We run handling cells in forges and machine shops, and build the equipment for them ourselves.
We need a six-axis robot arm that rides on a covered floor track and feeds several machines in a row.

1. Load: 150 kg including the gripper, at a reach of 3.20 m from the arm's vertical axis to the wrist centre. The load's centre lies up to 300 mm in front of the tool face.
2. Travel: at least 9 m, crossed in no more than 11 s. The arm works on both sides of the track and swings the load from one side to the other within 3 s.
3. Room: a floor strip 13 m by 1.5 m for track and carriage. The concrete takes M16 anchors and is up to 20 mm out of level.
4. Scale, chips and drips fall on the track, and people step on it (100 kg each). Guides, drive and cables must stay covered wherever the carriage stands. There is no washing down.
5. Tool face to ISO 9409-1-160-11-M12.
6. The arm must also fit our existing plinths: eight M24 bolts on an 800 mm circle, in pairs 15° apart about the diagonals, with two 20 mm guide pins opposite each other on one diagonal of that circle.
7. Our cabinet has seven 400 V drives of up to 12 A continuous, 24 V at 2.5 A for the arm, and a separate 24 V line for the track. Every axis must hold if power fails or a release wire breaks. Each arm joint must be freeable by hand, at the arm, to get a trapped person out.
8. Our truck lifts 1.5 t, with forks 125 × 50 mm that spread to 1 m between centres. The arm must come off on these forks, and no other single lift may be heavier.
9. 60 sets a year, at a works cost under 95,000 euros each without the cabinet.
10. The maker is a heavy fabrication and machine shop with a foundry next door. Its portal mill takes 4.5 m; its lathe takes 700 mm.

The designer's answer:

**What 150 kg asks of the joints**

The reach sets the links. The shoulder stands 320 mm ahead of the vertical axis, the lower arm is 1,280 mm long, and the wrist centre lies 1,605 mm from the elbow axis. With the lower arm 85° forward, that gives 320 + 1,275 + 1,605 = 3,200 mm.

I estimate 150 kg for the lower arm, 230 kg for elbow and forearm and 110 kg for the wrist. Stretched out, with the load 300 mm beyond the tool face, the shoulder carries 12 to 12.8 kN m. The elbow carries (150 × 2.09 + 110 × 1.5 + 230 × 0.12) × 9.81 = 5.0 kN m.

A 23 N m servo motor on a 270:1 cycloidal reducer gives 23 × 270 × 0.8 = 4.97 kN m continuously. That about equals the elbow's need, with nothing to spare, and is far too little for the shoulder.

**Balancing the shoulder**

A shoulder drive 2.6 times as strong would exceed the cabinet's 12 A. A counterweight 600 mm behind the axis would need 8,300 / (9.81 × 0.6) = 1,410 kg, which the track would have to carry too. A gas spring is compact but needs its pressure checked in the field.

I choose steel springs in a swinging shell, pulled by a rod on a 215 mm crank. They pull with 25 kN at the upright arm and 40 kN at 85°, where the lever is 210 mm. So they take about 8.3 kN m. But they pull toward upright from both sides: with the arm 65° back and the loaded forearm level, they push forward with 35.1 × 0.214 = 7.5 kN m, against some 1.4 kN m of weight. That leaves the motor about 6.1 kN m. This is beyond its continuous 4.97, but well within the 62 × 270 × 0.8 = 13.4 kN m that it gives for short moves. At standstill friction helps it, and it needs at most 6,100 / 270 = 22.6 of its 23 N m.

Three nested springs share the force at 760 to 800 MPa of plain torsion. Without the inner one, the other two would carry a third more, at over 1,000 MPa, where wire 20 to 26 mm thick takes a set.

**Elbow motor at the elbow**

Driving the elbow from the base through a parallel linkage would keep its weight low, but the linkage limits how far the arm folds back. Motor and reducer at the elbow weigh 27 + 54 kg and add 81 × 9.81 × 1.275 = 1.0 kN m at the shoulder, which the springs can take.

The forearm turns on a hollow steel spindle in two taper roller bearings. Spindle and forearm in one piece would be 920 mm long, beyond the 700 mm lathe. So a 494 mm spindle is turned and bolted to a cast forearm, and a 410 mm extension follows.

**Own gears for axes 4 and 5**

Two more bought reducers would be simpler. To save cost, these axes use spur gears that the shop hobs from 16MnCr5: two stages of 87:1 and three of 93:1, both behind 14 N m motors. They give about 1,160 and 1,200 N m. The load needs 150 × 9.81 × 0.5 = 736 N m.

The drives limit both axes to 2,300 N m. On axis 4 that puts 2,300 / 0.1575 = 14.6 kN on teeth of module 2.5 and 30 mm width, and on axis 5 2,300 / 0.114 = 20.2 kN on module 3 and 28 mm, peak loads that are to be tested. The price is play: the flanks stay as hobbed, and each tooth is cut 0.06 of the module thinner. At axis 5 this adds up to about 0.8 mm at the tool face.

**A closed track that people walk on**

Bellows over the rails would collect chips in their folds and could not be stepped on. A slot in the top would let scale straight in. Instead the cover is a roof of 3 mm embossed steel sheets without a slot, and the carriage reaches round it. Six C-shaped hangers run from the deck down outside the skirts, under them, and up to the saddles on the rails. The deck clears the tread by 13 mm, less the screw heads.

The roof stands on posts on one beam only, because posts on the other side would stand in the path of the drive. A 100 kg person at the far edge bends a post with 981 N × 0.84 m = 824 N m. On its 20 × 80 mm section that is 39 MPa.

Bare 3 mm sheet between two bearers, 1,080 × 1,024 mm, would give by up to 24 mm under the same person, and people would stumble. So three ribs of 5 × 60 mm steel strip, 256 mm apart, run from bearer to bearer. The sheet, with a bending stiffness of 519,000 N mm, then gives by 0.017 × 981 × 256² / 519,000 = 2.1 mm, and a rib by 981 × 1,080³ / (48 × 210,000 × 90,000) = 1.4 mm. The ribs are screwed to the bearers and not to the sheets, since the sheet at the carriage slides in over a bearer.

The deck loads the hangers 152 mm outside the rail. With the arm stretched out in the worst direction I reckon 13 kN on one hanger, so up to 2.0 kN m of roll on its block. An emergency stop may double that, an estimate to be tested. Size 45 roller blocks bear 8.2 kN m. Hangers and deck are of S355.

**Three sections of 3,885 mm**

The rail's screws are 105 mm apart and the rack's 185 mm. The shortest length that both divide is 3,885 mm, which fits the 4.5 m mill, so every section has the same hole pattern. Two sections are too short for 9 m of travel; three give 10.2 m.

Each section is welded from 100 × 250 × 12 mm tube and relieved. Its two rail seats and the rack seat are then milled from 25 to 20 mm in one set-up, with an angle head for the rack seat and under the cover bearers, so that welding distortion doesn't reach the rails. Jack screws and studs at the feet take up the floor: 25 mm down and about 40 mm up.

**Moving two tonnes**

Arm, load and carriage come to about 2,030 kg. The motor of axes 1 to 3 serves here too, through a 15:1 gearbox and a 30-tooth pinion, and gives 6.5 kN. Accelerating at 2 m/s² takes 4.1 kN, or 4.6 kN with the turning motor. At 1 m/s the motor turns at 3,000 of its 4,500 rpm. Two polyurethane buffers at each end take the ½ × 2,030 × 1² = 1,015 J of a run-through; I allow 1,150 J with the turning motor.

**Cables and brakes**

Floor cables enter under the covers near mid-length, so the energy chain serves only half the stroke each way. Its upper run glides on a shelf where it would otherwise span more than 3 m. The cables dip under the skirt and rise into the arm's connector box. One harness goes on through the hollow waist reducer, with 860 mm free to twist.

Every motor has a spring-applied brake. The six in the arm draw 2.15 A together, and about 2.3 A with the boards. A broken release line leaves them on. Six guarded buttons on the turning frame free them one at a time.

**Iron where stiffness counts**

At 60 sets a year, sand-casting patterns pay and die-casting tools don't. Base, frame, lower arm, elbow and forearm are ductile iron, machined only at their seats. The wrist housing is aluminium, because its weight hangs about 2.6 m from the shoulder. Most sheet parts are laser-cut, and bent where needed; the treads are punched, embossed and bent. Reducers, motors, rails, rack and chain are bought.

**Assembly and service**

Sections are levelled, drawn together and spliced; then come rack, rails, saddles with the drive, and hangers, then the tread's ribs, which would bar the saddles' way, and the covers before the deck. The arm's waist goes onto two pins and eight M24 bolts, and the rest of the arm onto the waist. To remove it, the floor cables are undone inside the connector box, whose rear sockets serve it on a plinth. Four fork pockets, 164 × 64 mm inside and 950 mm between centres, take the truck's forks. Each arm gearbox has at least one oil plug of its own.

**Check against the brief**

- Reach 3.20 m: met. 150 kg with its centre 300 mm out: met at the wrist, with 736 of 1,160 N m used, and at the shoulder, with up to 12.8 − 8.3 = 4.5 of 4.97 kN m used at full reach. With the arm leaning far back the shoulder needs up to 6.1 kN m, so long work there is to be tested. The elbow needs its whole continuous rating when level, and slightly more at full reach, so long holding there is to be tested. At standstill friction helps the motor, which then needs at most 5,100 / 270 = 19 of its 23 N m.
- Travel: met, 10.2 m; 9 m takes about 9.5 s.
- Both sides: met. The waist turns ±170°, so for a point straight opposite the carriage shifts up to 0.56 m.
- Swing: about 2.6 s, from 7,840 N m on some 4,000 kg m²; to be tested.
- Floor strip: met, 11.72 × 1.35 m. Floor error of 20 mm: met. The pull on the M16 anchors, two to each pad, has yet to be worked out.
- Covering: met over rails, drive and chain. The 2 mm seams lie over bearers on the tread but are open on the sloping shoulders, where drips and fine chips fall outside the rails. They can reach the cables that dip under the skirt, so the shoulders need straps under their seams too.
- Stepping on it: met, with 39 of 235 MPa in the posts and less than 4 mm of give in the tread on its ribs.
- Tool face and plinth pattern: met, eleven M12 threads on 160 mm, and eight M24 holes with two 20 mm pin holes on 800 mm.
- Drives and 24 V: met, 11 of 12 A and 2.3 of 2.5 A, though the boards' share is estimated and must be measured; the track's brake and limit switch use their own line. Holding without power: met, as the brakes give 36 × 270 = 9.7 kN m against 6.1 at the shoulder, and 20 × 87 = 1.7 against 0.74 at the wrist. Hand release: missed in a power cut, since the buttons work only while 24 V is present. A 24 V battery on the arm must feed the six buttons alone. Its place, its charging and a feed on the brake board that can't reach the release line or the other board have to be worked out.
- Lifts: missed for the arm until it has a lifting pose. By weight all are within 1.5 t by estimate, 1,280 kg for the arm and under 1 t for a bed section. The track keeps the truck about 0.7 m from the arm's vertical axis, so its rating at that distance is to be checked. If rated at 0.5 m as usual, with its front axle about 0.4 m further back, it carries only 1.5 × 0.9 / 1.1 = 1.23 t there and could tip. A lifting pose must be worked out that puts the arm's centre of mass within 0.5 m of it.
- Machine limits: met, 3,885 mm milled and 494 mm turned.
- Cost: missed until it is costed. One motor size for four axes, our own gears and a bed of sawn tube serve it. Parts and hours must still be added up against the 95,000 euros.

Two points stay open. Positions are read at the motors, so gear play goes unseen; the buyer must be asked whether the machines accept 0.8 mm at the tool face. The windings have no heat sensors, and the drives' current limits alone would let them burn. So each drive must be set to trip when its motor's rms current stays above 11, 6 or 2.5 A; whether the cabinet's drives can do so is a question for the buyer too.

The model that follows has neither the 24 V battery nor a lifting pose nor the straps under the covers' shoulder seams yet. I won't release it without them; the cost sum can follow before the series starts.

design.py (build123d, millimetres) builds the pieces and their assembly, and ends with product, the parts list, where each made piece names the folder of its shop programs. Part 1 of 5:

FILE: design.py
"""Six-axis arm, 150 kg at 3.20 m, on a fully covered floor track."""
import math
from collections import defaultdict, namedtuple
from contextlib import contextmanager

from build123d import *


# ---------------------------------------------------------------- axes and pose
BASE_Z = 720  # the arm's mounting face above the floor
SHOULDER_X, SHOULDER_Z = 320, 780
LOWER_ARM, ELBOW_OFFSET, FOREARM, HAND = 1280, 200, 1592.5, 200
POSE = {1: 0, 2: -52, 3: 70, 4: 0, 5: 72, 6: 0}
RANGE = {1: (-170, 170), 2: (-65, 85), 3: (-180, 70), 4: (-300, 300), 5: (-130, 130), 6: (-360, 360)}
SPEED = {1: 100, 2: 90, 3: 90, 4: 170, 5: 120, 6: 190, 7: 1000}
STROKE, OVERRUN = 10200, 135  # the overrun ends with the buffers squeezed

# ---------------------------------------------------------------- fits and standard parts
STOCK = 3  # on cast faces that are machined
LEAD_IN = 0.5
SLIP, TIGHT = 0.04, 0.03  # on the shaft's diameter
PILOT_EASE = 0.08  # more play for the largest pilots; a reducer's comes as sold, so there it goes on the bore
END_FLOAT = 0.4  # of a layshaft between its two NJ bearings, and of the felt pinion
SNUG = 0.02  # the interference of a bearing's ring
SNUG_IN_ALLOY = {47: 0.03, 140: 0.06}  # by bore: aluminium grows away from the ring as it warms
SHRINK = {25: 0.04, 38: 0.06, 40: 0.06}  # by bore: a gear shrunk on so holds three times its rated torque
# Cap screws are of class 12.9, hexagon bolts 8.8. On the arm and the carriage every thread goes in with locking compound.
PITCH = {3: 0.5, 4: 0.7, 5: 0.8, 6: 1, 8: 1.25, 10: 1.5, 12: 1.75, 16: 2, 20: 2.5, 24: 3}
CAP_HEAD = {4: (7, 3), 5: (8.5, 4), 6: (10, 5), 8: (13, 6), 10: (16, 8), 12: (18, 10), 16: (24, 14)}  # ISO 4762: head, key
BUTTON_HEAD = {4: (7.6, 2.5), 5: (9.5, 3), 6: (10.5, 4)}  # ISO 7380
HEXAGON = {5: (8, 3.5, 6.2), 6: (10, 4, 7), 16: (24, 10, 14.8), 20: (30, 12.5, 18), 24: (36, 15, 21.5)}  # ISO 4017, 4032, 10511: flats, head, nut
CLEARANCE = {4: 4.5, 5: 5.5, 6: 6.6, 8: 9, 10: 11, 12: 13.5, 16: 17.5, 20: 22, 24: 25}
Plug = namedtuple("Plug", "d pitch length collar high key")
EARTH_COLLAR, EARTH_LUG = 5, 1  # a ring lug is clamped between the stud's collar and its nut
G_HALF, G_QUARTER = Plug(20.955, 1.814, 14, 26, 4, 10), Plug(13.157, 1.337, 12, 18, 3, 6)  # DIN 908

# ---------------------------------------------------------------- track bed
SECTION, SECTIONS, TRACK_X = 3885, 3, 3445  # TRACK_X: the middle of the track, seen from the carriage
TRACK = SECTION * SECTIONS
BEAM_W, BEAM_H, BEAM_WALL, BEAM_Y, BEAM_Z = 100, 250, 12, 440, 65  # width and wall
BEAM_IN, BEAM_OUT, BEAM_TOP = BEAM_Y - BEAM_W / 2, BEAM_Y + BEAM_W / 2, BEAM_Z + BEAM_H
CROSS, CROSS_WALL, CROSS_TOP = 100, 5, 182
FOOT_PITCH, FEET = 820, 5
FOOT_L, FOOT_IN, FOOT_OUT, FOOT_T = 240, 400, 610, 20
GUSSET_W, GUSSET_H, GUSSET_T, GUSSET_X = 100, 150, 12, 108
JACK_Y, JACK_L, STUD_X, STUD_L = 562, 120, 66, 135
PAD_L, PAD_IN, PAD_OUT, PAD_T, ANCHOR = 240, 515, 675, 20, (85, 645)
SPLICE_L, SPLICE_H, SPLICE_T, SPLICE_Z = 270, 130, 15, 210
SPLICE_HOLES = [(x, z) for x in (-100, -35, 35, 100) for z in (-32, 32)]
LUG, LUG_T, LUG_X, LUG_Z, LUG_HOLE = 50, 20, 30, 110, 28  # the lugs that draw two sections together
SEAT_W, SEAT_T, SEAT_BAR = 60, 20, 25  # the bar is milled down to SEAT_T after welding
RAIL_Z = BEAM_TOP + SEAT_T
RAIL_W, RAIL_H, RAIL_PITCH, RAIL_HOLES, RAIL_SINK, RAIL_L = 45, 38, 105, 109, 17, 11480  # size 45 profile rail
BLOCK_H, BLOCK_W, BLOCK_L, BLOCK_STEEL, BLOCK_HOLES = 60, 120, 190, 141, (80, 100)  # roller blocks, since the hangers load them from outside the rail
RACK_L, RACK_W, RACK_Z, RACK_PITCH, RACK_HOLES = 11000, 29, 240, 185, 59  # drilled to order, at a pitch that divides a section
RACK_MODULE, RACK_STEP, PINION_TEETH, FELT_TEETH = 3, 10, 30, 18
HELIX = math.degrees(math.acos(RACK_MODULE * math.pi / RACK_STEP))
RACK_Y, RACK_LINE, RACK_SCREW_Z = SEAT_T - BEAM_IN, RACK_Z + RACK_W - RACK_MODULE, RACK_Z + 11
PINION_CLEAR = 3  # both pinions run so far off the face of the rack's seat
FELT_CLIP = (10, 20, 1.2)  # DIN 6799: groove, outside, thickness
PINION_R, FELT_R = (n * RACK_STEP / 2 / math.pi for n in (PINION_TEETH, FELT_TEETH))
END_T, END_TOP, BUFFER_D, BUFFER_H, BUFFER_STUD, STRIKER_T = 25, 510, 100, 150, 18, 40  # two buffers take the carriage at full speed, 1,150 J
FLAG_L, FLAG_W, FLAG_T, FLAG_Z = 120, 45, 20, 205  # the limit switch's cam

# ---------------------------------------------------------------- track covers
SHEET, BEND_R = 3, 4
COVER_PITCH, COVERS, COVER_GAP = 1160, 9, 2
END_COVER = TRACK / 2 + END_T - COVERS * COVER_PITCH / 2
TREAD_Y, TREAD_Z, SKIRT_Y, SHOULDER_OF_SKIRT, SKIRT_Z = 512, 657, 572, 610, 338
TREAD_SCREW_PITCH, TREAD_SCREW_X = 260, 20
CLEAT_L, CLEAT_W, CLEAT_H, CLEAT_PITCH, CLEAT_EDGE = 22, 4, 1.2, 45, 38
STRAP_L, STRAP_H, STRAP_T, STRAP_Z, STRAP_HOLES = 50, 36, 5, 357, (24, 16)
BEARER_W, BEARER_H, BEARER_WALL, BEARER_L, END_BEARER = 80, 60, 6, 980, 60
RIB_T, RIB_FLANGE, RIB_Y, RIB_HOLES = 5, 34, (-256, 0, 256), [(22, -12), (22, 12)]  # the ribs that carry the tread between its bearers
LONG_RIB, SHORT_RIB = COVER_PITCH - BEARER_W, END_COVER - END_T - END_BEARER - BEARER_W  # bent up to 1 short; the screws draw their ends home
POST_IN, POST_OUT, POST_T, POST_FOOT = 288, 368, 20, (186, 296)

# ---------------------------------------------------------------- carriage
DECK_L, DECK_Y, DECK_Z, DECK_T = 950, 620, 670, 25
RISER, RISER_NOTCH = 830, 130
DECK_TOP = DECK_Z + DECK_T
HANGER_L, HANGER_X, HANGER_Z = 150, (-400, 0, 400), 210
HANGER_IN, HANGER_SLOT, HANGER_SILL, HANGER_HEAD = 508, (538, 584), 242, 548
SADDLE_Z, SADDLE_T, SADDLE_IN, DRIVE_SADDLE_IN = RAIL_Z + BLOCK_H, 30, 376, 310
SIDE_SCREW_X, SIDE_SCREW_Z = 47, (224, 435)
DRIVE_Z, DRIVE_T, FELT_X, SWITCH_X = RACK_LINE + PINION_R, 20, 125, -125
GEARBOX_W, GEARBOX_L, GEARBOX_PILOT, GEARBOX_HOLES, GEARBOX_SHAFT, GEARBOX_RATIO = 140, 150, 110, 116, 40, 15
CHAIN_Y, CHAIN_W, CHAIN_H, CHAIN_R, CHAIN_LINK = 205, 110, 50, 125, 100
TROUGH_L, TROUGH_W, TROUGH_H, TROUGH_START = 2980, 140, 70, -2300
SHELF_L, SHELF_W, SHELF_H, SHELF_WALL, SHELF_START, SHELF_TOP, SHELF_NOSE = 4800, 150, 50, 3, 3900, 415, 110
TRAY_X, TRAY_W, TRAY_T = -300, 200, 5
RISE_X = -100  # where the cables rise to the arm, having dipped under the skirt

# ---------------------------------------------------------------- bought drive units
Motor = namedtuple("Motor", "w length pilot holes m shaft nose bore socket_z socket_y torque peak brake rpm kg")
MAIN_MOTOR = Motor(174, 275, 114, 141.4, 12, 35, 14, 20, 245, 19, 23, 62, 36, 4500, 27)
WRIST_MOTOR = Motor(130, 235, 110, 102.5, 8, 32, 44, 14, 210, 15, 14, 40, 20, 4500, 13)  # its shaft carries the pinion right up to the teeth
HAND_MOTOR = Motor(100, 190, 80, 81.3, 8, 20, 14, 10, 35, 12, 5, 15, 7, 6000, 4.2)
MOTOR_FLANGE, MOTOR_CAP, PINION_SEAT, SOCKET_OUT = 18, 56, 32, 12
Reducer = namedtuple("Reducer", "flange thick body circle count m out high back out_circle out_count out_m hollow ratio kg")  # radii
REDUCER = {  # insides
    1: Reducer(225, 33, 180, 202, 16, 12, 160, 105, 20, 135, 15, 16, 62, 185, 88),
    2: Reducer(200, 30, 170, 185, 24, 12, 152, 55, 70, 128, 18, 16, 19, 270, 82),
    3: Reducer(162, 24, 138, 150, 24, 12, 122, 46, 82, 105, 18, 12, 17, 270, 54),
    6: Reducer(95, 20, 79, 87, 12, 8, 68, 40, 42, 36, 9, 10, 9, 161, 12),
}
CENTRE_GEAR_R = 132
GEARING_PEAK = {1: 7840, 2: 17500, 3: 12250, 4: 2300, 5: 2300, 6: 1500, 7: 12000}  # N m (N on the track) that the gearing bears; the drives limit their current to it

# ---------------------------------------------------------------- base; from here on x is the arm's forward and y its left
DRUM_R, RIB_TOP, RIBS, COLLAR_TOP = 355, 195, 24, 248
BASE_DECK, BASE_CEILING, BASE_FOOT, BASE_SEAT, BASE_PAD = 180, 150, 48, 46, 20
BASE_CIRCLE, BASE_PAIR = 400, 7.5
FOOT_PLAN = [(377, 200), (377, 335), (354, 358), (195, 358), (150, 305), (305, 150)]
FORK_HOLES = [(350, 322), (305, 330)]
FORK_W, FORK_H, FORK_L, FORK_WALL, FORK_X, FORK_Y, FORK_TAB = 180, 80, 200, 8, 335, 475, 20
BOX_FRONT, BOX_KNEE, BOX_REAR, BOX_Y, BOX_NECK, BOX_Z, BOX_TOP = -385, -460, -622, 270, 195, 18, 198
LEDGE_X, LEDGE_Y, LEDGE_T, PANEL_T = -538, 254.5, 8, 5
BOX_PLATES, BOX_PLATE = (168, -8), (166, 160)
POWER_SOCKET, SIGNAL_SOCKET = (-166, 108), (-232, 74)

# ---------------------------------------------------------------- turning frame
FRAME_Z, FRAME_CEILING, FRAME_DECK, FRAME_R = BASE_DECK + REDUCER[1].high, 348, 372, 245
MOTOR_1_R, MOTOR_1_ANGLE, MOTOR_1_Z = 157, 143, 380
CHEEK_Y, MOTOR_2_Y = -75, 90
CHEEK_ROWS = [(CHEEK_Y - STOCK, 205, 40, 262), (-40, 206, 36, 262), (0, 203, 34, 258), (40, 191, 38, 250), (78, 170, 52, 240), (105, 148, 75, 232)]  # y, crown, heel, toe
POCKET = [(150, 645), (135, 540), (135, 358), (232, 358), (370, 415), (372, 540), (350, 637)]
POCKET_ROOM = [(164, 628), (151, 540), (151, 375), (229, 375), (354, 426), (356, 538), (337, 622)]
POCKET_SCREWS = [(163, 634), (143, 520), (146, 369), (361, 422), (341, 628)]
POCKET_BACK, POCKET_Y, POCKET_COVER_T, POCKET_WAY, POCKET_HOLE = 95, 188, 4, (272, 455), 60
BUTTON_X, BUTTON_Z, BUTTON_PITCH, HATCH = 182, 470, 22, (312, 462)
BRAKE_BOARD, BRAKE_BOARD_AT, BRAKE_STANDOFF = (62, 170), (191, 472), 50
MEASURING_BOARD, MEASURING_BOARD_AT, MEASURING_STANDOFF = (104, 120), (282, 552), 15
BOARD_T, BOARD_EDGE = 1.6, 6
STOP_X, STOP_Z, STOP_L = 283, 300, 82
SHOULDER_LUGS, ELBOW_LUGS = (-73, 129), (24, 87)  # the faces that the dampers meet, forward of upright
TUBE_D, TUBE_SEAL = 110, (130, 12)  # the cable tube through the first reducer, and the oil seal round it
SUMP_R, SUMP_H = 88, 4  # the recess under the first reducer that leads its oil to the drain plug

# ---------------------------------------------------------------- balancer
PIVOT_X, BALANCER_Y, PIVOT_Z, CRANK = -349, -194, 638, 215
CRANK_ANGLE = math.atan2(SHOULDER_Z - PIVOT_Z, SHOULDER_X - PIVOT_X)  # the rod is shortest with the arm upright
EYE_X, EYE_Z = -CRANK * math.cos(CRANK_ANGLE), -CRANK * math.sin(CRANK_ANGLE)
CRADLE_Z, CRADLE_TOP, CRADLE_X, EAR_IN, EAR_T, EAR_R = 395, 428, (-330, -238), 206, 46, 64
CRADLE_ROWS = [  # z, right, left, rear, front
    (CRADLE_Z - STOCK, -330, -58, *CRADLE_X), (425, -378, -12, -338, -230), (470, -418, 28, -350, -224), (530, -430, 50, -368, -232), (590, -430, 55, -388, -256), (645, -430, 55, -404, -294),
]
SHELL_R, SHELL_WALL, SHELL_REAR, SHELL_FRONT, SHELL_NOSE, SHELL_BOSS = 170, 12, -175, 360, 395, 203
LID_R, LID_T, LID_CIRCLE, CAP_R = 196, 22, 177, 95
ROD_D, ROD_L, EYE_R, EYE_W, EYE_NECK, PISTON_T = 50, 572, 39, 40, 44, 25  # length
# The springs pull with 25 kN at the upright arm and 40 kN at 85 degrees, where they carry 8,300 of up to 12,800 N m.
# In no pose, loaded or empty, do they leave motor 2 more than 4,800 N m.
SPRINGS = {"outer": (306, 26, 6.5, 850), "middle": (246, 20, 9, 975), "inner": (198, 18, 10.5, 860)}  # outside, wire, active coils, free length

# ---------------------------------------------------------------- lower arm
ARM_IN, ARM_WALL = -262, 13
ARM_ROWS = [  # z; rear and front edge; the outer face's y, rear and front; the inner face's rear and front
    (-173, -31, 31, -300, -28, 28, -28, 28), (-160, -74, 74, -304, -69, 69, -69, 69), (-124, -124, 124, -315, -118, 118, -118, 118),
    (-66, -163, 166, -334, -157, 156, -156, 156), (0, -176, 197, -355, -166, 168, -164, 176), (66, -163, 213, -376, -148, 172, -140, 186),
    (128, -140, 226, -395, -100, 174, -90, 192), (224, -108, 235, -418, -10, 172, -25, 198), (352, -96, 223, -425, 16, 163, -2, 188),
    (680, -113, 200, -425, -3, 141, -18, 166), (1000, -130, 178, -423, -22, 120, -36, 145), (1120, -138, 168, -404, -75, 122, -70, 138),
    (1210, -144, 157, -382, -122, 130, -118, 138), (1280, -146, 146, -364, -138, 137, -137, 137), (1335, -135, 135, -350, -129, 129, -129, 129),
    (1383, -103, 103, -338, -98, 98, -98, 98), (1412, -62, 62, -331, -58, 58, -58, 58), (1424, -25, 25, -328, -23, 23, -23, 23),
]
HUB_Y = CHEEK_Y - REDUCER[2].high
ELBOW_Y, MOTOR_3_Y = -228, -45
HEAD_Y = ELBOW_Y - REDUCER[3].high
HUB_R, HUB_ROOM, HUB_FLOOR, HEAD_ROOM, HEAD_FLOOR, PILOT = 170, 150, 26, 122, 20, 6
ARM_WINDOWS, ARM_WINDOW = [(72, 520), (58, 765)], (70, 104)
ARM_STUDS = [(150, 598), (157, 435), (-3, 608), (4, 440)]
SHOULDER_BUMP, ELBOW_BUMP = (18, 240, 55, -112), (180, 200, 26, -222)  # the dampers' lug: angle, radius, half width, y
DAMPER, DAMPER_T = 50, 38

# ---------------------------------------------------------------- elbow and forearm, along axis 4
NECK_R, NECK_END = 126, 231
CASE_SPLIT, CASE_FLOOR, CASE_BACK, MOTOR_4_X, TRAIN_4_ANGLE = -206, -142, -282, -104, -8
GEAR_CASE = [(0, 0, 183), (299, -90, 50), (299, 20, 50)]  # circles y, z, radius
RIM, RIM_SCREW, COVER_SEAL_X = 17, 9, -254
Stage = namedtuple("Stage", "module wheel pinion shift")
TRAIN_4 = [Stage(2.5, 126, 13, 0.3), Stage(1.25, 126, 14, 0.3)]  # from the axis to the motor
TRAIN_5 = [Stage(3, 76, 15, 0.3), Stage(2, 80, 30, 0), Stage(1.25, 96, 14, 0.3)]
BACKLASH = 0.06  # of the module, off each gear
JOURNAL, WHEEL_W, SMALL_KEY, LARGE_KEY = (20, 47, 14), 18, (8, 7, 16), (20, 12, 45)
LAYSHAFT = {"forearm": (26, 36, 3), "slow": (20, 30, 2), "fast": (30, 20, 2)}  # lengths of seat, teeth and collar
WHEEL_SEAT = {"forearm": 25, "slow": 38, "fast": 25}
FRONT_BEARING, REAR_BEARING, FRONT_BEARING_X, REAR_BEARING_X = (160, 220, 38), (140, 190, 32), 176, -110
SPINDLE_BORE, SPINDLE_END, SPINDLE_TAIL, GEAR_SEAT, NUT_THREAD, NUT_X = 90, 236, -258, 135, 130, -202
FOREARM_R, FOREARM_END, EXTENSION, FLANGE_R, FLANGE_T, FLANGE_CIRCLE, FLANGE_PILOT = 94, 662.5, 410, 116, 24, 102, 160
FOREARM_WINDOW = [(325, 0), (362, -48), (470, -48), (490, -25), (490, 25), (470, 48), (362, 48)]

# ---------------------------------------------------------------- wrist, from its centre
WRIST_REAR = FOREARM_END + EXTENSION - FOREARM
FORK_IN, GEAR_SPLIT, GEAR_BACK, CABLE_SPLIT, CABLE_BACK, MOTOR_5_Y = 102, -165, -207, 148, 186, -98
GEAR_CHEEK, CABLE_CHEEK = [(0, 0, 141), (-375, 0, 95)], [(12, 0, 112), (-395, 0, 98)]
WRIST_ROWS = [(-498, -112, 112, 112, 47, 47), (-465, -124, 124, 115, 44, 62), (-420, -142, 136, 119, 34, 80), (-340, -150, 140, 122, 26, 90), (-215, -150, 140, 124, 26, 98)]  # x, right, left, ridge, half its width, eaves
THROAT = [(-300, -134), (-232, -78), (-232, 78), (-300, 134), (-300, 160), (200, 160), (200, -160), (-300, -160)]
TILT_BEARING, TILT_SEAT, TILT_SIDE, TILT_PILOT, TILT_BORE = (100, 140, 20), 112, 97, 4, 56
TILT_SHIM = (100, 120, 0.5)  # DIN 988; chosen 0.2 thicker than the gap, it draws the cheeks in and preloads both bearings
MOTOR_6_X, REDUCER_6_X = HAND_MOTOR.socket_z, 120  # the motor's sockets lie on axis 5
DISC_R, DISC_T, DISC_CIRCLE, DISC_BORE = 100, 22, 80, 100  # ISO 9409-1-160-11-M12
CLAMPS = {"Trunk clamp": 27, "Arm clamp": 24, "Branch clamp": 20, "Wrist clamp": 16}  # bores
CLAMP_W, CLAMP_L, CLAMP_H, CLAMP_HOLES, MOUNT_H = 62, 24, 42, 46, 10


# ================================================================ modelling helpers
X, Y, Z = Vector(1, 0, 0), Vector(0, 1, 0), Vector(0, 0, 1)
CUT, KEEP = Mode.SUBTRACT, Mode.INTERSECT
HERE = Location()
FEATURES = []  # the blank and the machined features of a piece, in the order of its making
CUTS = []  # what is being machined off a casting


def note(kind, at=HERE, **sizes):
    FEATURES.append(dict(kind=kind, at=at, **sizes))


def facing(origin, way):
    """A place whose z points that way."""
    return Plane(origin, x_dir=Y if abs(way.X) > 0.99 else X - way * way.X, z_dir=way).location


def level(z):
    return Pos(0, 0, z)


def side(y):
    """Sketches in x and z, which grow toward -y."""
    return facing((0, y, 0), -Y)


def across(x):
    """Sketches in y and z, which grow toward +x."""
    return facing((x, 0, 0), X)


FLIP = Rot(180, 0, 0)


def polar(r, angle):
    return r * math.cos(math.radians(angle)), r * math.sin(math.radians(angle))


def ring_of(r, count, start=0.0):
    return [polar(r, start + 360 * k / count) for k in range(count)]


def groups_of(r, groups, each, step, start=0.0):
    return [polar(r, start + 360 * g / groups + step * (k - (each - 1) / 2)) for g in range(groups) for k in range(each)]


def corners(w, h, x=0.0, y=0.0):
    return [(x - w / 2, y - h / 2), (x + w / 2, y - h / 2), (x + w / 2, y + h / 2), (x - w / 2, y + h / 2)]


def span(x0, x1, y0, y1):
    return [(x0, y0), (x1, y0), (x1, y1), (x0, y1)]


def row(count, pitch, middle=0.0):
    return [middle + (k - (count - 1) / 2) * pitch for k in range(count)]


def spots(at, points):
    return [at * Pos(*p) for p in points]


def outline(points, r=0.0):
    """A face through corners (x, y) or (x, y, radius); r rounds those that have no radius of their own."""
    bends = []
    for before, p, after in zip(points[-1:] + points[:-1], points, points[1:] + points[:1]):
        c, radius = Vector(*p[:2]), p[2] if len(p) > 2 else r
        u, v = (Vector(*before[:2]) - c).normalized(), (Vector(*after[:2]) - c).normalized()
        half = math.radians(u.get_angle(v)) / 2
        back = radius / math.tan(half)
        bends.append((c + u * back, c + (u + v).normalized() * (radius / math.sin(half) - radius), c + v * back) if back > 0.01 else (c,))
    edges = []
    for a, b in zip(bends, bends[1:] + bends[:1]):
        edges += [Edge.make_three_point_arc(*a)] if len(a) > 1 else []
        edges += [Edge.make_line(a[-1], b[0])] if (b[0] - a[-1]).length > 1e-6 else []
    face = Face(Wire(edges))
    return face if face.normal_at().Z > 0 else -face


def belt(circles, inset=0.0):
    """The face inside a belt round circles (x, y, radius), given anticlockwise."""
    def leaves(a, b):
        return math.degrees(math.atan2(b[1] - a[1], b[0] - a[0]) - math.acos((a[2] - b[2]) / math.dist(a[:2], b[:2])))

    def on(c, angle):
        return Vector(*c[:2]) + Vector(*polar(c[2] - inset, angle))
    edges = []
    for before, c, after in zip(circles[-1:] + circles[:-1], circles, circles[1:] + circles[:1]):
        start, end = leaves(before, c), leaves(c, after)
        edges += [Edge.make_three_point_arc(on(c, start), on(c, start + (end - start) % 360 / 2), on(c, end)), Edge.make_line(on(c, end), on(after, end))]
    return Face(Wire(edges))


def along_belt(circles, inset, count, start=0.0):
    """Points evenly spaced round a belt, from the middle of its largest arc."""
    rim = belt(circles, inset).outer_wire()
    first = max(rim.edges().filter_by(GeomType.CIRCLE), key=lambda e: e.radius)
    return [tuple(rim @ ((rim.param_at_point(first @ 0.5) + (k + start) / count) % 1))[:2] for k in range(count)]


def round_face(d, x=0.0, y=0.0):
    return Pos(x, y) * Face(Wire.make_circle(d / 2))


def copies(shape, places):
    """Instances that share the shape's geometry."""
    return [shape.cast(shape.wrapped.Moved(at.wrapped)) for at in places]


def feature(at, solid, mode):
    solids = copies(solid, at if isinstance(at, list) else [at])
    if CUTS:
        CUTS[-1] += solids
    else:
        add(solids, mode=mode)


def slab(at, face, height, edge=0.0, mode=Mode.ADD):
    """Extrudes a face from each place; edge rounds the far rim."""
    solid = Solid.extrude(face, Z * height)
    if edge:
        solid = solid.fillet(edge, solid.faces().sort_by(Axis.Z)[-1 if height > 0 else 0].edges())
    feature(at, solid, mode)


def boss(at, d, height, edge=0.0, mode=Mode.ADD):
    slab(at, round_face(d), height, edge, mode)


def spun(at, profile, mode=Mode.ADD):
    """Revolves corners (radius, z) or (radius, z, fillet) about the z of each place."""
    solid = Solid.revolve(Plane.XZ * outline(profile), 360, Axis.Z)
    feature(at, solid, mode)


def blend(sections, ruled=True, mode=Mode.ADD):
    add(Solid.make_loft([s.outer_wire() if isinstance(s, Face) else s for s in sections], ruled), mode=mode)


def soft_wire(points, r):
    """A closed wire whose corners are eased over r."""
    points = [Vector(p) for p in points]
    bends = [[c + (n - c) * min(r / (n - c).length, 0.45) if n is not c else c for n in (a, c, b)] for a, c, b in zip(points[-1:] + points[:-1], points, points[1:] + points[:1])]
    return Wire([e for a, b in zip(bends, bends[1:] + bends[:1]) for e in (Edge.make_bezier(*a), Edge.make_line(a[2], b[0]))])


def even(rows, count):
    """Rows at even steps, on curves through the given ones that never overshoot them."""
    steps = [math.hypot(b[0] - a[0], max(abs(v - u) for u, v in zip(a[1:3], b[1:3]))) for a, b in zip(rows, rows[1:])]
    rates = [[(v - u) / h for u, v in zip(a, b)] for a, b, h in zip(rows, rows[1:], steps)]
    slopes = [rates[0], *([2 * p * q / (p + q) if p * q > 0 else 0 for p, q in zip(a, b)] for a, b in zip(rates, rates[1:])), rates[-1]]
    out = []
    for i in range(count):
        s, k = i * sum(steps) / (count - 1), 0
        while k < len(steps) - 1 and s > steps[k]:
            s, k = s - steps[k], k + 1
        t, h = s / steps[k], steps[k]
        out.append([(1 + 2 * t) * (1 - t) ** 2 * a + t * (1 - t) ** 2 * h * p + t * t * (3 - 2 * t) * b + t * t * (t - 1) * h * q for a, b, p, q in zip(rows[k], rows[k + 1], slopes[k], slopes[k + 1])])
    return out


def hexagon(flats):
    return outline(ring_of(flats / math.sqrt(3), 6))


# ---------------------------------------------------------------- blanks
def plate(face, thickness, holes=(), at=HERE):
    """A blank cut from sheet or plate, with the openings that are cut with it."""
    face = Face(face.outer_wire(), [h.outer_wire() for h in holes])
    slab(at, face, thickness)
    note("plate", at, face=face, thickness=thickness)


def clear_holes(m, points):
    return [round_face(CLEARANCE[m], *p) for p in points]


def folded(at, path, length, thickness=SHEET, r=BEND_R):
    """Sheet bent along a path, with the metal on its left."""
    ways = [(Vector(*b) - Vector(*a)).normalized() for a, b in zip(path, path[1:])]
    near, far = [], []
    for p, u, v in zip(path, ways[:1] + ways, ways + ways[-1:]):
        turn = u.cross(v).Z
        q = Vector(*p) + Z.cross(u + v) * (thickness / (1 + u.dot(v)))
        near.append((*p, 0 if abs(turn) < 1e-6 else r + thickness * (turn > 0)))
        far.append((q.X, q.Y, 0 if abs(turn) < 1e-6 else r + thickness * (turn < 0)))
    slab(at, outline(near + far[::-1]), length)
    note("folded", at, path=path, length=length, thickness=thickness, r=r)


def windows(at, faces, thickness=SHEET):
    """Openings in one flange of a bent sheet, from its outer face."""
    add([at * Solid.extrude(f, Z * -thickness) for f in faces], mode=CUT)
    for f in faces:
        note("window", at, face=f)


def embossed(sheet, places, length, width, high, thickness=SHEET):
    """Ribs with that flat top and walls at 45 degrees, pressed out of a sheet's outer face."""
    foot, *rib = Solid.extrude_taper(outline(corners(length + 2 * high, width + 2 * high)), Z * high, 45).faces().sort_by(Axis.Z)
    both_sides, faces = places + [at * level(-thickness) for at in places], []
    for face in sheet.faces():
        middle, normal = face.center(), face.normal_at()
        own = [at for at in both_sides if abs((at.position - middle).dot(normal)) < 0.01] if face.geom_type == GeomType.PLANE else []
        faces += [Face(face.outer_wire(), [*face.inner_wires(), *copies(foot.outer_wire(), own)]) if own else face, *(f for side_of_rib in rib for f in copies(side_of_rib, own))]
    add(Solid(Shell(faces)), clean=False, mode=Mode.REPLACE)
    for at in places:
        note("emboss", at, l=length, w=width, h=high)


def bar(w, h, length, wall=0.0):
    """Flat bar or rectangular tube along x, about its middle."""
    slab(across(-length / 2), outline(corners(w, h), 2 * wall), length)
    if wall:
        slab(across(-length / 2), outline(corners(w - 2 * wall, h - 2 * wall), wall), length, mode=CUT)
    note("bar", w=w, h=h, length=length, wall=wall)


def turned(profile, lead=LEAD_IN):
    """A lathe piece about z from corners (radius, z), anticlockwise; every outer corner is chamfered."""
    points = []
    for before, p, after in zip(profile[-1:] + profile[:-1], profile, profile[1:] + profile[:1]):
        c = Vector(*p[:2])
        u, v = c - Vector(*before[:2]), Vector(*after[:2]) - c
        size = min(lead, u.length / 2.5, v.length / 2.5)
        square = len(p) == 2 and p[0] > 0 and u.normalized().cross(v.normalized()).Z > 0.99
        points += [tuple(c - u.normalized() * size)[:2], tuple(c + v.normalized() * size)[:2]] if square else [p]
    spun(HERE, points)
    note("turned", profile=points)


@contextmanager
def machined(casting):
    """What stands so far is the raw casting; the features inside are cut from it."""
    note("casting", solid=casting.part.solid())
    CUTS.append([])
    yield
    add(CUTS.pop(), mode=CUT)


# ---------------------------------------------------------------- machined features; each place's z points out of the metal
def face_round(at, d, inner=0.0, stock=STOCK):
    boss(at, d, stock + 1, mode=CUT)
    note("face round", at, d=d, inner=inner, stock=stock)


def face_flat(at, length, width, stock=STOCK):
    slab(at, outline(corners(length, width), 10), stock + 1, mode=CUT)
    note("face flat", at, length=length, width=width, stock=stock)


def face_rim(at, circles):
    """The joint face of a case whose plan is a belt round those circles."""
    slab(at, Face(belt(circles, -12).outer_wire(), [belt(circles, 38).outer_wire()]), STOCK + 1, mode=CUT)
    note("face rim", at, path=belt(circles, 13).outer_wire(), stock=STOCK)


def bore(at, d, depth, cored=None):
    """A fitting bore with its lead-in; cored is the opening that is there before."""
    spun(at, [(0, -depth), (d / 2, -depth), (d / 2, -LEAD_IN), (d / 2 + LEAD_IN, 0), (0, 0)], CUT)
    note("bore", at, d=d, depth=depth, cored=d - 2 * STOCK if cored is None else cored)


def drill_point(d):
    return d / 2 / math.tan(math.radians(59))


def drilled(places, d, depth, above=0.0, sink=0.0):
    mouth = [(d / 2, (d - sink) / 2), (sink / 2, 0), (0, 0)] if sink else [(d / 2, above), (0, above)]
    spun(places, [(0, -depth - drill_point(d)), (d / 2, -depth), *mouth], CUT)
    for at in places:
        note("drill", at, d=d, depth=depth, above=above, sink=sink)


def tapped(places, m, depth, pitch=None, above=0.0):
    pitch = pitch or PITCH[m]
    core, deep = round(m - pitch + 0.01, 1) if m < 14 else round((m - pitch) * 4) / 4, depth + 2.5 * pitch
    spun(places, [(0, -deep - drill_point(core)), (core / 2, -deep), (core / 2, -depth), (m / 2, -depth), (m / 2, above), (0, above)], CUT)
    for at in places:
        note("tap", at, d=core, depth=deep, m=m, pitch=pitch, thread=depth, above=above)


def tapped_through(places, m, thickness, pitch=None):
    tapped(places, m, thickness + 2.5 * (pitch or PITCH[m]), pitch)


def reamed(places, d, depth):
    core = d - (0.25 if d > 13 else 0.15)
    spun(places, [(0, -depth - 2 - drill_point(core)), (core / 2, -depth - 2), (core / 2, -depth), (d / 2, -depth), (d / 2, 0), (0, 0)], CUT)
    for at in places:
        note("ream", at, d=core, depth=depth + 2, size=d, reach=depth, above=0)


def spot_faced(places, d, above):
    """A flat seat for a head, sunk through what stands above it."""
    boss(places, d, above, mode=CUT)
    for at in places:
        note("spot", at, d=d, above=above)


def key_seat(at, key):
    """DIN 6885 keyway in a shaft, along the place's x."""
    slab(at * level(1), outline(corners(key[2], key[0]), key[0] / 2), -1 - key_depth(key), mode=CUT)
    note("key seat", at, w=key[0], length=key[2], depth=key_depth(key))


def key_depth(key):
    return {7: 4, 12: 7.5}[key[1]]


def keyway(d, z0, z1, key):
    """DIN 6885 keyway in a hub, toward +x."""
    top = d / 2 + key[1] - key_depth(key) + 0.3
    slab(level(z0), outline(span(0, top, -key[0] / 2, key[0] / 2)), z1 - z0, mode=CUT)
    note("keyway", w=key[0], to=top, z0=z0, z1=z1)


def tip_r(module, count, shift):
    return module * (count / 2 + 1 + shift)


def gear_face(module, count, shift, tip, root, angle=20.0):
    """Involute teeth, the first one on +x."""
    def involute(a):
        return math.tan(a) - a
    press = math.radians(angle)
    base = module * count / 2 * math.cos(press)
    half = (math.pi / 2 + 2 * shift * math.tan(press) - BACKLASH) / count + involute(press)
    radii = [max(base, root) + (tip - max(base, root)) * t for t in (0, 0.15, 0.4, 0.7, 1)]
    flank = [(r, math.degrees(half - involute(math.acos(base / r)))) for r in (radii if count < 60 else radii[::2])]
    flank = [(root, flank[0][1])] * (root < base - 0.05) + flank
    return outline([polar(r, 360 * k / count + way * a) for k in range(count) for way in (-1, 1) for r, a in flank[::-way]])


def hobbed(module, count, shift, z0, z1):
    tip = tip_r(module, count, shift)
    teeth = gear_face(module, count, shift, tip + 0.1, tip - 2.25 * module)
    slab(level(z0), Face(Wire.make_circle(tip + 2), [teeth.outer_wire()]), z1 - z0, mode=CUT)
    note("teeth", module=module, count=count, shift=shift, z0=z0, z1=z1)


def ground(d, z0, z1, inside=False):
    note("ground", d=d, z0=z0, z1=z1, inside=inside)


class Screws:
    """Like screws on one joint face. The place's z points to the heads, which bear grip above it."""

    def __init__(self, at, points, m, length, grip, kind="Cap screw"):
        self.at, self.points, self.m, self.length, self.grip = at, points, m, length, grip
        self.kind = kind

    def places(self, frame=HERE, z=0.0):
        return spots(frame * self.at * level(z), self.points)

    def heads(self, frame=HERE):
        return self.places(frame, self.grip)

    @property
    def depth(self):
        return math.ceil(self.length - self.grip + 2 * PITCH[self.m])

    def tap(self, frame=HERE, through=0.0):
        if through:
            tapped_through(self.places(frame), self.m, through)
        else:
            tapped(self.places(frame), self.m, self.depth)

    def drill(self, frame=HERE, sunk=0.0, seat=None):
        """Clearance holes from the joint face; sunk: the metal that is cleared above the heads' seats."""
        drilled([p * FLIP for p in self.places(frame)], CLEARANCE[self.m], self.grip + 1)
        if sunk:
            spot_faced(self.heads(frame), seat or CAP_HEAD[self.m][0] + 2, sunk)

    def threads(self, frame=HERE):
        return [thread(self.m, a.position, b.position, male=False) for a, b in zip(self.places(frame), self.places(frame, -self.depth))]


def thread(d, start, end, male=True, pitch=None):
    return {"male": male, "d": d, "pitch": pitch or PITCH[d], "from": list(start), "to": list(end)}


# ================================================================ standard parts
def make_screw(kind, m, length):
    tip = min(0.6, 0.12 * m)
    shank = [(0, -length), (m / 2 - tip, -length), (m / 2, tip - length)]
    with BuildPart() as screw:
        if kind == "Hexagon bolt":
            flats, high, _ = HEXAGON[m]
            spun(HERE, [*shank, (m / 2, 0), (flats * 0.6, 0), (flats * 0.6, high * 0.8), (flats * 0.48, high), (0, high)])
            slab(level(-length), hexagon(flats), length + high, mode=KEEP)
        elif kind == "Sunk screw":
            spun(HERE, [*shank, (m / 2, -0.62 * m), (1.12 * m, 0), (0, 0)])
            slab(HERE, hexagon(2 * m / 3), -0.35 * m, mode=CUT)
        elif kind == "Button screw":
            head, key = BUTTON_HEAD[m]
            spun(HERE, [*shank, (m / 2, 0), (head / 2, 0), (head / 2, 0.15 * m), (key * 0.65, 0.55 * m), (0, 0.55 * m)])
            slab(level(0.55 * m), hexagon(key), -0.35 * m, mode=CUT)
        else:
            head, key = CAP_HEAD[m]
            spun(HERE, [*shank, (m / 2, 0), (head / 2, 0), (head / 2, 0.9 * m), (head / 2 - 0.1 * m, m), (0, m)])
            slab(level(m), hexagon(key), -0.55 * m, mode=CUT)
    return screw.part


def make_nut(m, high, collar=0.0):
    with BuildPart() as nut:
        slab(HERE, hexagon(HEXAGON[m][0]), high)
        if collar:
            boss(HERE, collar, 6)
        Hole(m / 2)
    return nut.part


def make_sleeve(bore_d, outside, high):
    with BuildPart() as sleeve:
        spun(HERE, span(bore_d / 2, outside / 2, 0, high))
    return sleeve.part


def make_pin(d, z0, z1):
    with BuildPart() as pin:
        boss(level(z0), d, z1 - z0)
        chamfer(pin.edges().filter_by(GeomType.CIRCLE), 0.6)
    return pin.part


def make_standoff(high):
    with BuildPart() as standoff:
        slab(HERE, hexagon(7), high)
        boss(HERE, 4, -8)
        boss(level(high), 4, -10, mode=CUT)
    return standoff.part


def make_key(key):
    with BuildPart() as piece:
        slab(HERE, outline(corners(key[2], key[0]), key[0] / 2), key[1])
    return piece.part


def make_bearing_ring(size, outer):
    d, outside, wide = size
    r0, r1 = d / 2, outside / 2
    split = r0 + 0.32 * (r1 - r0)
    lip = r1 - 0.25 * (r1 - r0)
    with BuildPart() as ring:
        spun(HERE, [(split + 0.05, 1), (lip, 1), (lip, 0), (r1, 0, 0.6), (r1, wide, 0.6), (lip, wide), (lip, wide - 1), (split + 0.05, wide - 1)] if outer
             else [(r0, 0, 0.6), (split, 0), (split, wide), (r0, wide, 0.6)])
    return ring.part


def make_lip_seal(d, outside, wide):
    r, h = d / 2, (outside - d) / 2
    shape = [(0.2, 0), (0.93, 0), (1, 0.1), (1, 1), (0.74, 1), (0.72, 0.28), (0.36, 0.28), (0.4, 0.9), (0.23, 0.95), (0, 0.72), (0.2, 0.28)]
    with BuildPart() as seal:
        spun(HERE, [(r + a * h, b * wide) for a, b in shape])
    return seal.part


def make_o_ring(r):
    with BuildPart() as ring:
        Torus(r, 1.5)
    return ring.part


def o_ring_groove(r, at=HERE):
    """For a cord of 3, squeezed by a fifth; the place's z points into the metal."""
    spun(at, span(r - 2, r + 2, 0, 2.4), CUT)


def make_oil_plug(plug):
    with BuildPart() as piece:
        boss(HERE, plug.collar, plug.high, edge=1)
        boss(HERE, plug.d, -plug.length)
        slab(level(plug.high), hexagon(plug.key), -7, mode=CUT)
    return piece.part


def oil_port(places, plug, depth):
    spot_faced(places, plug.collar + 2, STOCK + 1)
    tapped(places, plug.d, depth, plug.pitch)


def clamp_screws(at):
    return Screws(at, [(x, 0) for x in row(2, CLAMP_HOLES)], 6, 50, CLAMP_H)


def make_cable_clamp(d):
    """A two-bolt block clamp; the bundle runs along y."""
    with BuildPart() as clamp:
        slab(side(CLAMP_L / 2), outline(span(-CLAMP_W / 2, CLAMP_W / 2, 0, CLAMP_H), 2), CLAMP_L)
        boss(side(CLAMP_L / 2) * Pos(0, CLAMP_H / 2), d, CLAMP_L, mode=CUT)
        boss(clamp_screws(HERE).places(), CLEARANCE[6], CLAMP_H, mode=CUT)
    return clamp.part


def mount_screw(at):
    return Screws(at, [(0, 0)], 5, 10, 3, "Button screw")


def make_tie_mount():
    """A screwed saddle for a cable tie; the bundle runs along y."""
    with BuildPart() as mount:
        slab(HERE, outline(corners(16, 26), 2), MOUNT_H)
        boss(level(3), 11, MOUNT_H, mode=CUT)
        slab([across(-8) * Pos(y, 6) for y in row(2, 18)], outline(corners(5, 2.5)), 16, mode=CUT)
        Hole(CLEARANCE[5] / 2)
    return mount.part


# ================================================================ servo motors: flange on z = 0, shaft toward -z, sockets toward +x
def motor_screws(motor):
    return Screws(HERE, corners(motor.holes, motor.holes), motor.m, {12: 35, 8: 30}[motor.m], MOTOR_FLANGE)


def motor_section(motor, grow=0.0):
    """A square whose corners are hollowed for the screws."""
    a, b = motor.w / 2 + grow, motor.holes / 2 - motor.m - 1
    quarter = [Vector(a, b - 4), Vector(a - 4, b), Vector(b, b), Vector(b, a - 4), Vector(b - 4, a)]
    return outline([(*tuple(p.rotate(Axis.Z, 90 * k))[:2], motor.m if i == 2 else 0) for k in range(4) for i, p in enumerate(quarter)])


def motor_stack(motor):
    """The stator's outer and inner radius, and where stator, brake and rear bearing end."""
    rear = motor.length - MOTOR_CAP
    return round(motor.w * 0.42), round(motor.w * 0.25), rear - 50, rear - 16, rear


def make_motor_housing(motor):
    outer, _, _, brake, rear = motor_stack(motor)
    with BuildPart() as housing:
        slab(HERE, outline(corners(motor.w, motor.w), motor.m), MOTOR_FLANGE)
        slab(HERE, motor_section(motor, -2), rear)
        boss(HERE, motor.pilot - SLIP, -4, edge=0.8)
        flutes = [Rot(0, 0, 90 * k) * Pos(motor.w / 2 - 2, way * motor.w * 0.19 + y, MOTOR_FLANGE + 12) for k in range(4) for way in (1, -1) for y in row(3, motor.w * 0.045)]
        slab(flutes, outline(corners(5, motor.w * 0.022)), rear - 56, mode=CUT)
        boss(level(MOTOR_FLANGE), 2 * outer, brake - MOTOR_FLANGE, mode=CUT)
        boss([level(4), level(brake)], 2 * motor.shaft, 14, mode=CUT)
        Hole(motor.shaft / 2 + 0.5)
        boss(motor_screws(motor).places(), CLEARANCE[motor.m], MOTOR_FLANGE, mode=CUT)
        o_ring_groove(motor.pilot / 2 + 4)
        if motor.socket_z < rear:
            motor_sockets(motor)
    return housing.part


def motor_socket(motor, power):
    """The mouth of the power or the resolver socket."""
    return facing((motor.w / 2 + SOCKET_OUT, motor.socket_y * (1 if power else -1), motor.socket_z), X)


def motor_sockets(motor):
    slab(across(motor.w / 2 - 5), outline(corners(motor.socket_y * 4.2, motor.socket_y * 2.2, 0, motor.socket_z), motor.socket_y), 9)
    for power, d in ((True, motor.socket_y * 1.6), (False, 16)):
        boss(motor_socket(motor, power), d, -SOCKET_OUT)
        boss(motor_socket(motor, power), d - 4, -1, mode=CUT)


def make_motor_cap(motor):
    rear = motor_stack(motor)[-1]
    with BuildPart() as cap:
        slab(level(rear), motor_section(motor), MOTOR_CAP - 8)
        slab(level(motor.length - 8), motor_section(motor, -1), 8, edge=2)
        boss(level(rear), motor.w * 0.75, MOTOR_CAP - 8, mode=CUT)
        boss(spots(level(motor.length), corners(motor.w * 0.86, motor.w * 0.48)), 7, 2, edge=0.8)
        if motor.socket_z > rear:
            motor_sockets(motor)
    return cap.part


def make_motor_stator(motor):
    outer, inner, end, _, _ = motor_stack(motor)
    with BuildPart() as stator:
        spun(HERE, span(inner, outer, 38, end - 18))
        spun(HERE, [(*p, 4) for p in span(inner + 3, outer - 4, 22, end - 2)])
    return stator.part


def make_motor_rotor(motor):
    _, inner, end, _, rear = motor_stack(motor)
    r, floor = motor.shaft / 2 - SLIP / 2, PINION_SEAT - motor.nose
    with BuildPart() as rotor:
        spun(HERE, [(motor.bore / 2, -motor.nose), (r, -motor.nose), (r, 18), (r + 3, 18), (r + 3, 38), (inner - 1, 38), (inner - 1, end - 18), (r + 3, end - 18),
                    (r + 3, rear - 16), (r, rear - 16), (r, rear + 24), (0, rear + 24), (0, floor), (motor.bore / 2, floor)])
    return rotor.part


def make_motor_brake(motor):
    outer, _, start, end, _ = motor_stack(motor)
    with BuildPart() as brake:
        spun(HERE, span(motor.shaft / 2 + 3.2, outer - 4, start + 2, end))
        spun(HERE, span(outer - 12, outer, start + 7, start + 11), CUT)
    return brake.part


# ================================================================ cycloidal reducers: the case's seat on z = 0, output toward +z
def case_screws(unit):
    return Screws(HERE, ring_of(unit.circle, unit.count, 180 / unit.count), unit.m, 5 * math.ceil((unit.thick + 1.3 * unit.m) / 5), unit.thick)


def output_screws(unit, grip):
    each = unit.out_count // 3
    return Screws(level(unit.high), groups_of(unit.out_circle, 3, each, 90 / each, 90), unit.out_m, 5 * math.ceil((grip + 1.1 * unit.out_m) / 5), grip)


def face_ring_r(unit):
    """The O-ring that keeps the oil from the output screws."""
    return unit.out_circle - unit.out_m / 2 - 6


def reducer_inside(unit):
    """Radius of the cranks' circle, a crank's and a spur gear's radius, and where the room for the two discs starts and ends."""
    circle = round((unit.body - 8 + unit.hollow) / 2)
    return circle, round(unit.body / 12), min(unit.body - 8 - circle, round(circle * 0.84)), round(unit.body / 8) - unit.back, unit.high - 2.6 * unit.out_m


def make_reducer_case(unit):
    _, _, _, low, high = reducer_inside(unit)
    r = unit.body - SLIP / 2
    with BuildPart() as case:
        spun(HERE, [(unit.out + 4, -unit.back), (r, -unit.back, 1), (r, 0), (unit.flange, 0), (unit.flange, unit.thick, 1), (unit.body - 2, unit.thick), (unit.body - 2, unit.high - 9),
                    (unit.out + 4, unit.high - 9), (unit.out + 4, high), (unit.out - 2, high), (unit.out - 2, low), (unit.out + 4, low)])
        boss(case_screws(unit).places(), CLEARANCE[unit.m], unit.thick, mode=CUT)
        if unit.m > 8:
            o_ring_groove(unit.body + 2.5)
    return case.part


def make_reducer_carrier(unit, grip):
    circle, crank, _, low, high = reducer_inside(unit)
    with BuildPart() as carrier:
        spun(HERE, [(unit.hollow, high), (unit.out - 8, high), (unit.out - 8, unit.high - 10), (unit.out - SLIP / 2, unit.high - 10), (unit.out - SLIP / 2, unit.high, 1), (unit.hollow, unit.high)])
        boss(spots(level(low), ring_of(circle, 3, 90)), 3 * crank, high - low)
        spun(HERE, span(unit.hollow, unit.out - 8, -unit.back, low))
        boss(spots(level(-unit.back), ring_of(circle, 3, 30)), 2 * crank, unit.back + high + 4, mode=CUT)
        screws = output_screws(unit, grip)
        boss(screws.places(), screws.m, -screws.depth, mode=CUT)
        o_ring_groove(face_ring_r(unit), level(unit.high) * FLIP)
    return carrier.part


def make_reducer_bearing(unit):
    with BuildPart() as bearing:
        spun(HERE, [(*p, 1) for p in span(unit.out - 8, unit.out + 4 - SLIP, 0, round(unit.body / 8))])
    return bearing.part


def make_reducer_disc(unit):
    circle, crank, _, low, high = reducer_inside(unit)
    with BuildPart() as disc:
        spun(HERE, span(unit.hollow + 2, unit.out - 3, 0.5, (high - low) / 2 - 0.5))
        boss(spots(HERE, ring_of(circle, 3, 90)), 3 * crank + 6, high - low, mode=CUT)
        boss(spots(HERE, ring_of(circle, 3, 30)), 2 * crank, high - low, mode=CUT)
    return disc.part


def make_reducer_crank(unit):
    _, crank, gear, _, high = reducer_inside(unit)
    with BuildPart() as shaft:
        boss(level(-unit.back - 16), 2 * crank, unit.back + high + 20)
        boss(level(-unit.back - 2), 2 * gear - 16 * (unit.hollow > 50), -12)
    return shaft.part


def make_input_gear(motor, reach, r):
    """Pressed into the motor's shaft; its teeth end reach below the flange."""
    fit, end = (motor.bore + (SNUG if motor is HAND_MOTOR else TIGHT)) / 2, PINION_SEAT - motor.nose - 2
    shank = [(fit, -motor.nose), (fit, end), (0, end)]
    with BuildPart() as gear:
        spun(HERE, [(0, -reach), (r, -reach, 1), (r, 16 - reach), (motor.bore / 2 + 1, 16 - reach), (motor.bore / 2 + 1, -motor.nose), *shank]
             if reach > motor.nose + 16 else [(0, -reach), (r, -reach, 1), (r, -motor.nose), *shank])
    return gear.part


def sun_r(unit):
    circle, _, gear, _, _ = reducer_inside(unit)
    return circle - gear + 8 * (unit.hollow > 50) - 0.3


def make_centre_gear():
    """The hollow double gear between motor 1 and the cranks; it runs in the carrier's bore."""
    unit = REDUCER[1]
    z = -unit.back
    with BuildPart() as gear:
        spun(HERE, [(TUBE_D / 2 + 2, z - 38), (CENTRE_GEAR_R, z - 38), (CENTRE_GEAR_R, z - 22), (sun_r(unit), z - 22), (sun_r(unit), z), (unit.hollow - SLIP, z), (unit.hollow - SLIP, z + 22.2),
                    (unit.hollow + 1.5, z + 22.2), (unit.hollow + 1.5, z + 26), (TUBE_D / 2 + 2, z + 26)])
    return gear.part


# ================================================================ track bed; pieces of the far side, the near side's are turned round
RAIL_SCREWS = Screws(Pos(0, BEAM_Y, RAIL_Z), [(x, 0) for x in row(RAIL_HOLES, RAIL_PITCH)], 12, 35, RAIL_H - RAIL_SINK)
RACK_SCREWS = Screws(facing((0, RACK_Y, RACK_SCREW_Z), Y), [(x, 0) for x in row(RACK_HOLES, RACK_PITCH)], 8, 30, RACK_W - 9)
SPLICE_SCREWS = Screws(facing((0, BEAM_OUT, SPLICE_Z), Y), SPLICE_HOLES, 12, 30, SPLICE_T, "Sunk screw")
TREAD_SCREWS = Screws(level(TREAD_Z - SHEET), [(x, y) for x in row(2, 2 * TREAD_SCREW_X) for y in row(4, TREAD_SCREW_PITCH)], 6, 12, SHEET, "Button screw")
STRAP_SCREWS = Screws(facing((0, SKIRT_Y - SHEET, STRAP_Z), Y), corners(*STRAP_HOLES), 5, 10, SHEET, "Button screw")
END_CAP_SCREWS = Screws(across(END_T), [(y, z) for y in row(3, 330) for z in (120, 430)], 6, 12, SHEET, "Button screw")
BUFFERS = [(y, SADDLE_Z + BUFFER_D / 2) for y in row(2, 2 * BEAM_Y)]
COVER_PATH = [(SKIRT_Y, SKIRT_Z), (SKIRT_Y, SHOULDER_OF_SKIRT), (TREAD_Y, TREAD_Z), (-TREAD_Y, TREAD_Z), (-SKIRT_Y, SHOULDER_OF_SKIRT), (-SKIRT_Y, SKIRT_Z)]


def make_side_beam():
    with BuildPart() as beam:
        bar(BEAM_W, BEAM_H, SECTION, BEAM_WALL)
        holes = [(x - math.copysign(SECTION / 2, x), z) for x, z in SPLICE_HOLES]
        tapped_through(spots(facing((0, BEAM_W / 2, SPLICE_Z - BEAM_Z - BEAM_H / 2), Y), holes), SPLICE_SCREWS.m, BEAM_WALL)
    return beam.part


def make_cross_member():
    with BuildPart() as member:
        bar(CROSS, CROSS, 2 * BEAM_IN, CROSS_WALL)
        drilled([facing((0, 0, -CROSS / 2), -Z)], 8, CROSS_WALL + 1)  # vent for welding
    return member.part

def make_rail_seat():
    """Both rail seats and the rack seat of a welded section are milled in one set-up."""
    face = level(SEAT_T - SEAT_BAR / 2)
    with BuildPart() as seat:
        bar(SEAT_W, SEAT_BAR, SECTION)
        face_flat(face, SECTION + SEAT_W, 2 * SEAT_W, SEAT_BAR - SEAT_T)
        tapped_through([face * Pos(x, 0) for x in row(SECTION // RAIL_PITCH, RAIL_PITCH)], RAIL_SCREWS.m, SEAT_T)
    return seat.part


def make_rack_seat():
    face = facing((0, SEAT_T - SEAT_BAR / 2, 0), Y)
    with BuildPart() as seat:
        bar(SEAT_BAR, SEAT_W, SECTION)
        face_flat(face, SECTION + SEAT_W, 2 * SEAT_W, SEAT_BAR - SEAT_T)
        tapped_through([face * Pos(x, 0) for x in row(SECTION // RACK_PITCH, RACK_PITCH)], RACK_SCREWS.m, SEAT_T)
    return seat.part


def make_foot_plate():
    with BuildPart() as foot:
        shape = [(-FOOT_L / 2, FOOT_IN, 2), (FOOT_L / 2, FOOT_IN, 2), (FOOT_L / 2, FOOT_OUT, 12), (-FOOT_L / 2, FOOT_OUT, 12)]
        plate(outline(shape), FOOT_T)
        drilled([Pos(x, JACK_Y, FOOT_T) for x in (-STUD_X, STUD_X)], CLEARANCE[20], FOOT_T + 1)
        tapped_through([Pos(0, JACK_Y, FOOT_T)], 20, FOOT_T)
    return foot.part


def make_gusset():
    with BuildPart() as gusset:
        plate(outline([(0, 0), (GUSSET_W, 0), (GUSSET_W, 12), (11, GUSSET_H), (0, GUSSET_H)]), GUSSET_T)
    return gusset.part


def make_floor_pad():
    with BuildPart() as pad:
        plate(outline(span(-PAD_L / 2, PAD_L / 2, PAD_IN, PAD_OUT), 8), PAD_T)
        tapped_through([Pos(x, JACK_Y, PAD_T) for x in (-STUD_X, STUD_X)], 20, PAD_T)
        drilled([Pos(way * ANCHOR[0], ANCHOR[1], PAD_T) for way in (1, -1)], CLEARANCE[16], PAD_T + 1)  # for M16 floor anchors
    return pad.part


def make_splice_plate():
    with BuildPart() as splice:
        plate(outline(corners(SPLICE_L, SPLICE_H), 6), SPLICE_T)
        drilled(spots(level(SPLICE_T), SPLICE_HOLES), CLEARANCE[12], SPLICE_T + 1, sink=26.9)  # ISO 10642 M12
    return splice.part


def make_draw_lug():
    with BuildPart() as lug:
        plate(outline([(0, -LUG / 2), (LUG, -LUG / 2, 8), (LUG, LUG / 2, 8), (0, LUG / 2)]), LUG_T)
        drilled([Pos(LUG_HOLE, 0, LUG_T)], CLEARANCE[16], LUG_T + 1)
    return lug.part


def make_end_plate():
    with BuildPart() as end:
        plate(outline(span(-BEAM_OUT - 10, BEAM_OUT + 10, BEAM_Z - 10, END_TOP), 10), END_T, [outline(corners(560, 220, 0, 275), 40)], across(0))
        END_CAP_SCREWS.tap()
        tapped_through(spots(across(END_T), BUFFERS), 12, END_T)
    return end.part


def make_end_cap():
    with BuildPart() as cap:
        shape = [*COVER_PATH, (-BEAM_OUT - 10, BEAM_Z - 10), (BEAM_OUT + 10, BEAM_Z - 10)]
        plate(outline(shape, BEND_R + SHEET), SHEET, clear_holes(6, END_CAP_SCREWS.points), across(END_T))
    return cap.part


def make_buffer():
    with BuildPart() as buffer:
        boss(HERE, BUFFER_D, BUFFER_H, edge=6)
        boss(HERE, 12, -BUFFER_STUD)
    return buffer.part


def make_striker():
    """Welded to a saddle's end, it meets the buffer before the guide block can."""
    with BuildPart() as striker:
        bar(BUFFER_D, BUFFER_D, STRIKER_T)
    return striker.part


def make_switch_cam():
    with BuildPart() as cam:
        bar(FLAG_W, FLAG_T, FLAG_L)
    return cam.part


def make_cover_post():
    top, (low, high) = TREAD_Z - SHEET - BEARER_H, POST_FOOT
    with BuildPart() as post:
        plate(outline([(POST_IN, low, 20), (BEAM_IN, low), (BEAM_IN, high), (POST_OUT, high + 22, 10), (POST_OUT, top), (POST_IN, top)]), POST_T, at=across(-POST_T / 2))
    return post.part


def make_cover_bearer():
    with BuildPart() as bearer:
        bar(BEARER_W, BEARER_H, BEARER_L, BEARER_WALL)
        tapped_through([Pos(y, x, BEARER_H / 2) for x, y in TREAD_SCREWS.points], TREAD_SCREWS.m, BEARER_WALL)
        flanks = [facing((y, way * BEARER_W / 2, 0), Y * way) for way in (1, -1) for y in RIB_Y]
        tapped_through([p for at in flanks for p in spots(at, RIB_HOLES)], 6, BEARER_WALL)
    return bearer.part


def rib_screws(length, way):
    return Screws(facing((-way * length / 2, 0, 0), X * way), RIB_HOLES, 6, 12, RIB_T, "Button screw")


def tread_rib(length):
    """A strip on edge, whose bent ends are screwed to the bearers' flanks."""
    half = length / 2
    with BuildPart() as strip:
        folded(level(-BEARER_H / 2), [(-half, RIB_FLANGE), (-half, -RIB_T / 2), (half, -RIB_T / 2), (half, RIB_FLANGE)], BEARER_H, RIB_T, 5)
        for way in (1, -1):
            windows(facing((way * half, 0, 0), X * way), clear_holes(6, RIB_HOLES), RIB_T)
    return strip.part


def make_tread_rib():
    return tread_rib(LONG_RIB)


def make_end_rib():
    return tread_rib(SHORT_RIB)


def cleats(a, b, length):
    """The places of the herringbone pattern on the flange between a and b."""
    flange = facing((a + b) / 2, (b - a).normalized().cross(X))
    xs, ys = (row(1 + int((size - 2 * CLEAT_EDGE) // CLEAT_PITCH), CLEAT_PITCH) for size in (length, (b - a).length))
    return [flange * Pos(x, y) * Rot(0, 0, 45 if (i + k) % 2 else -45) for i, x in enumerate(xs) for k, y in enumerate(ys)]
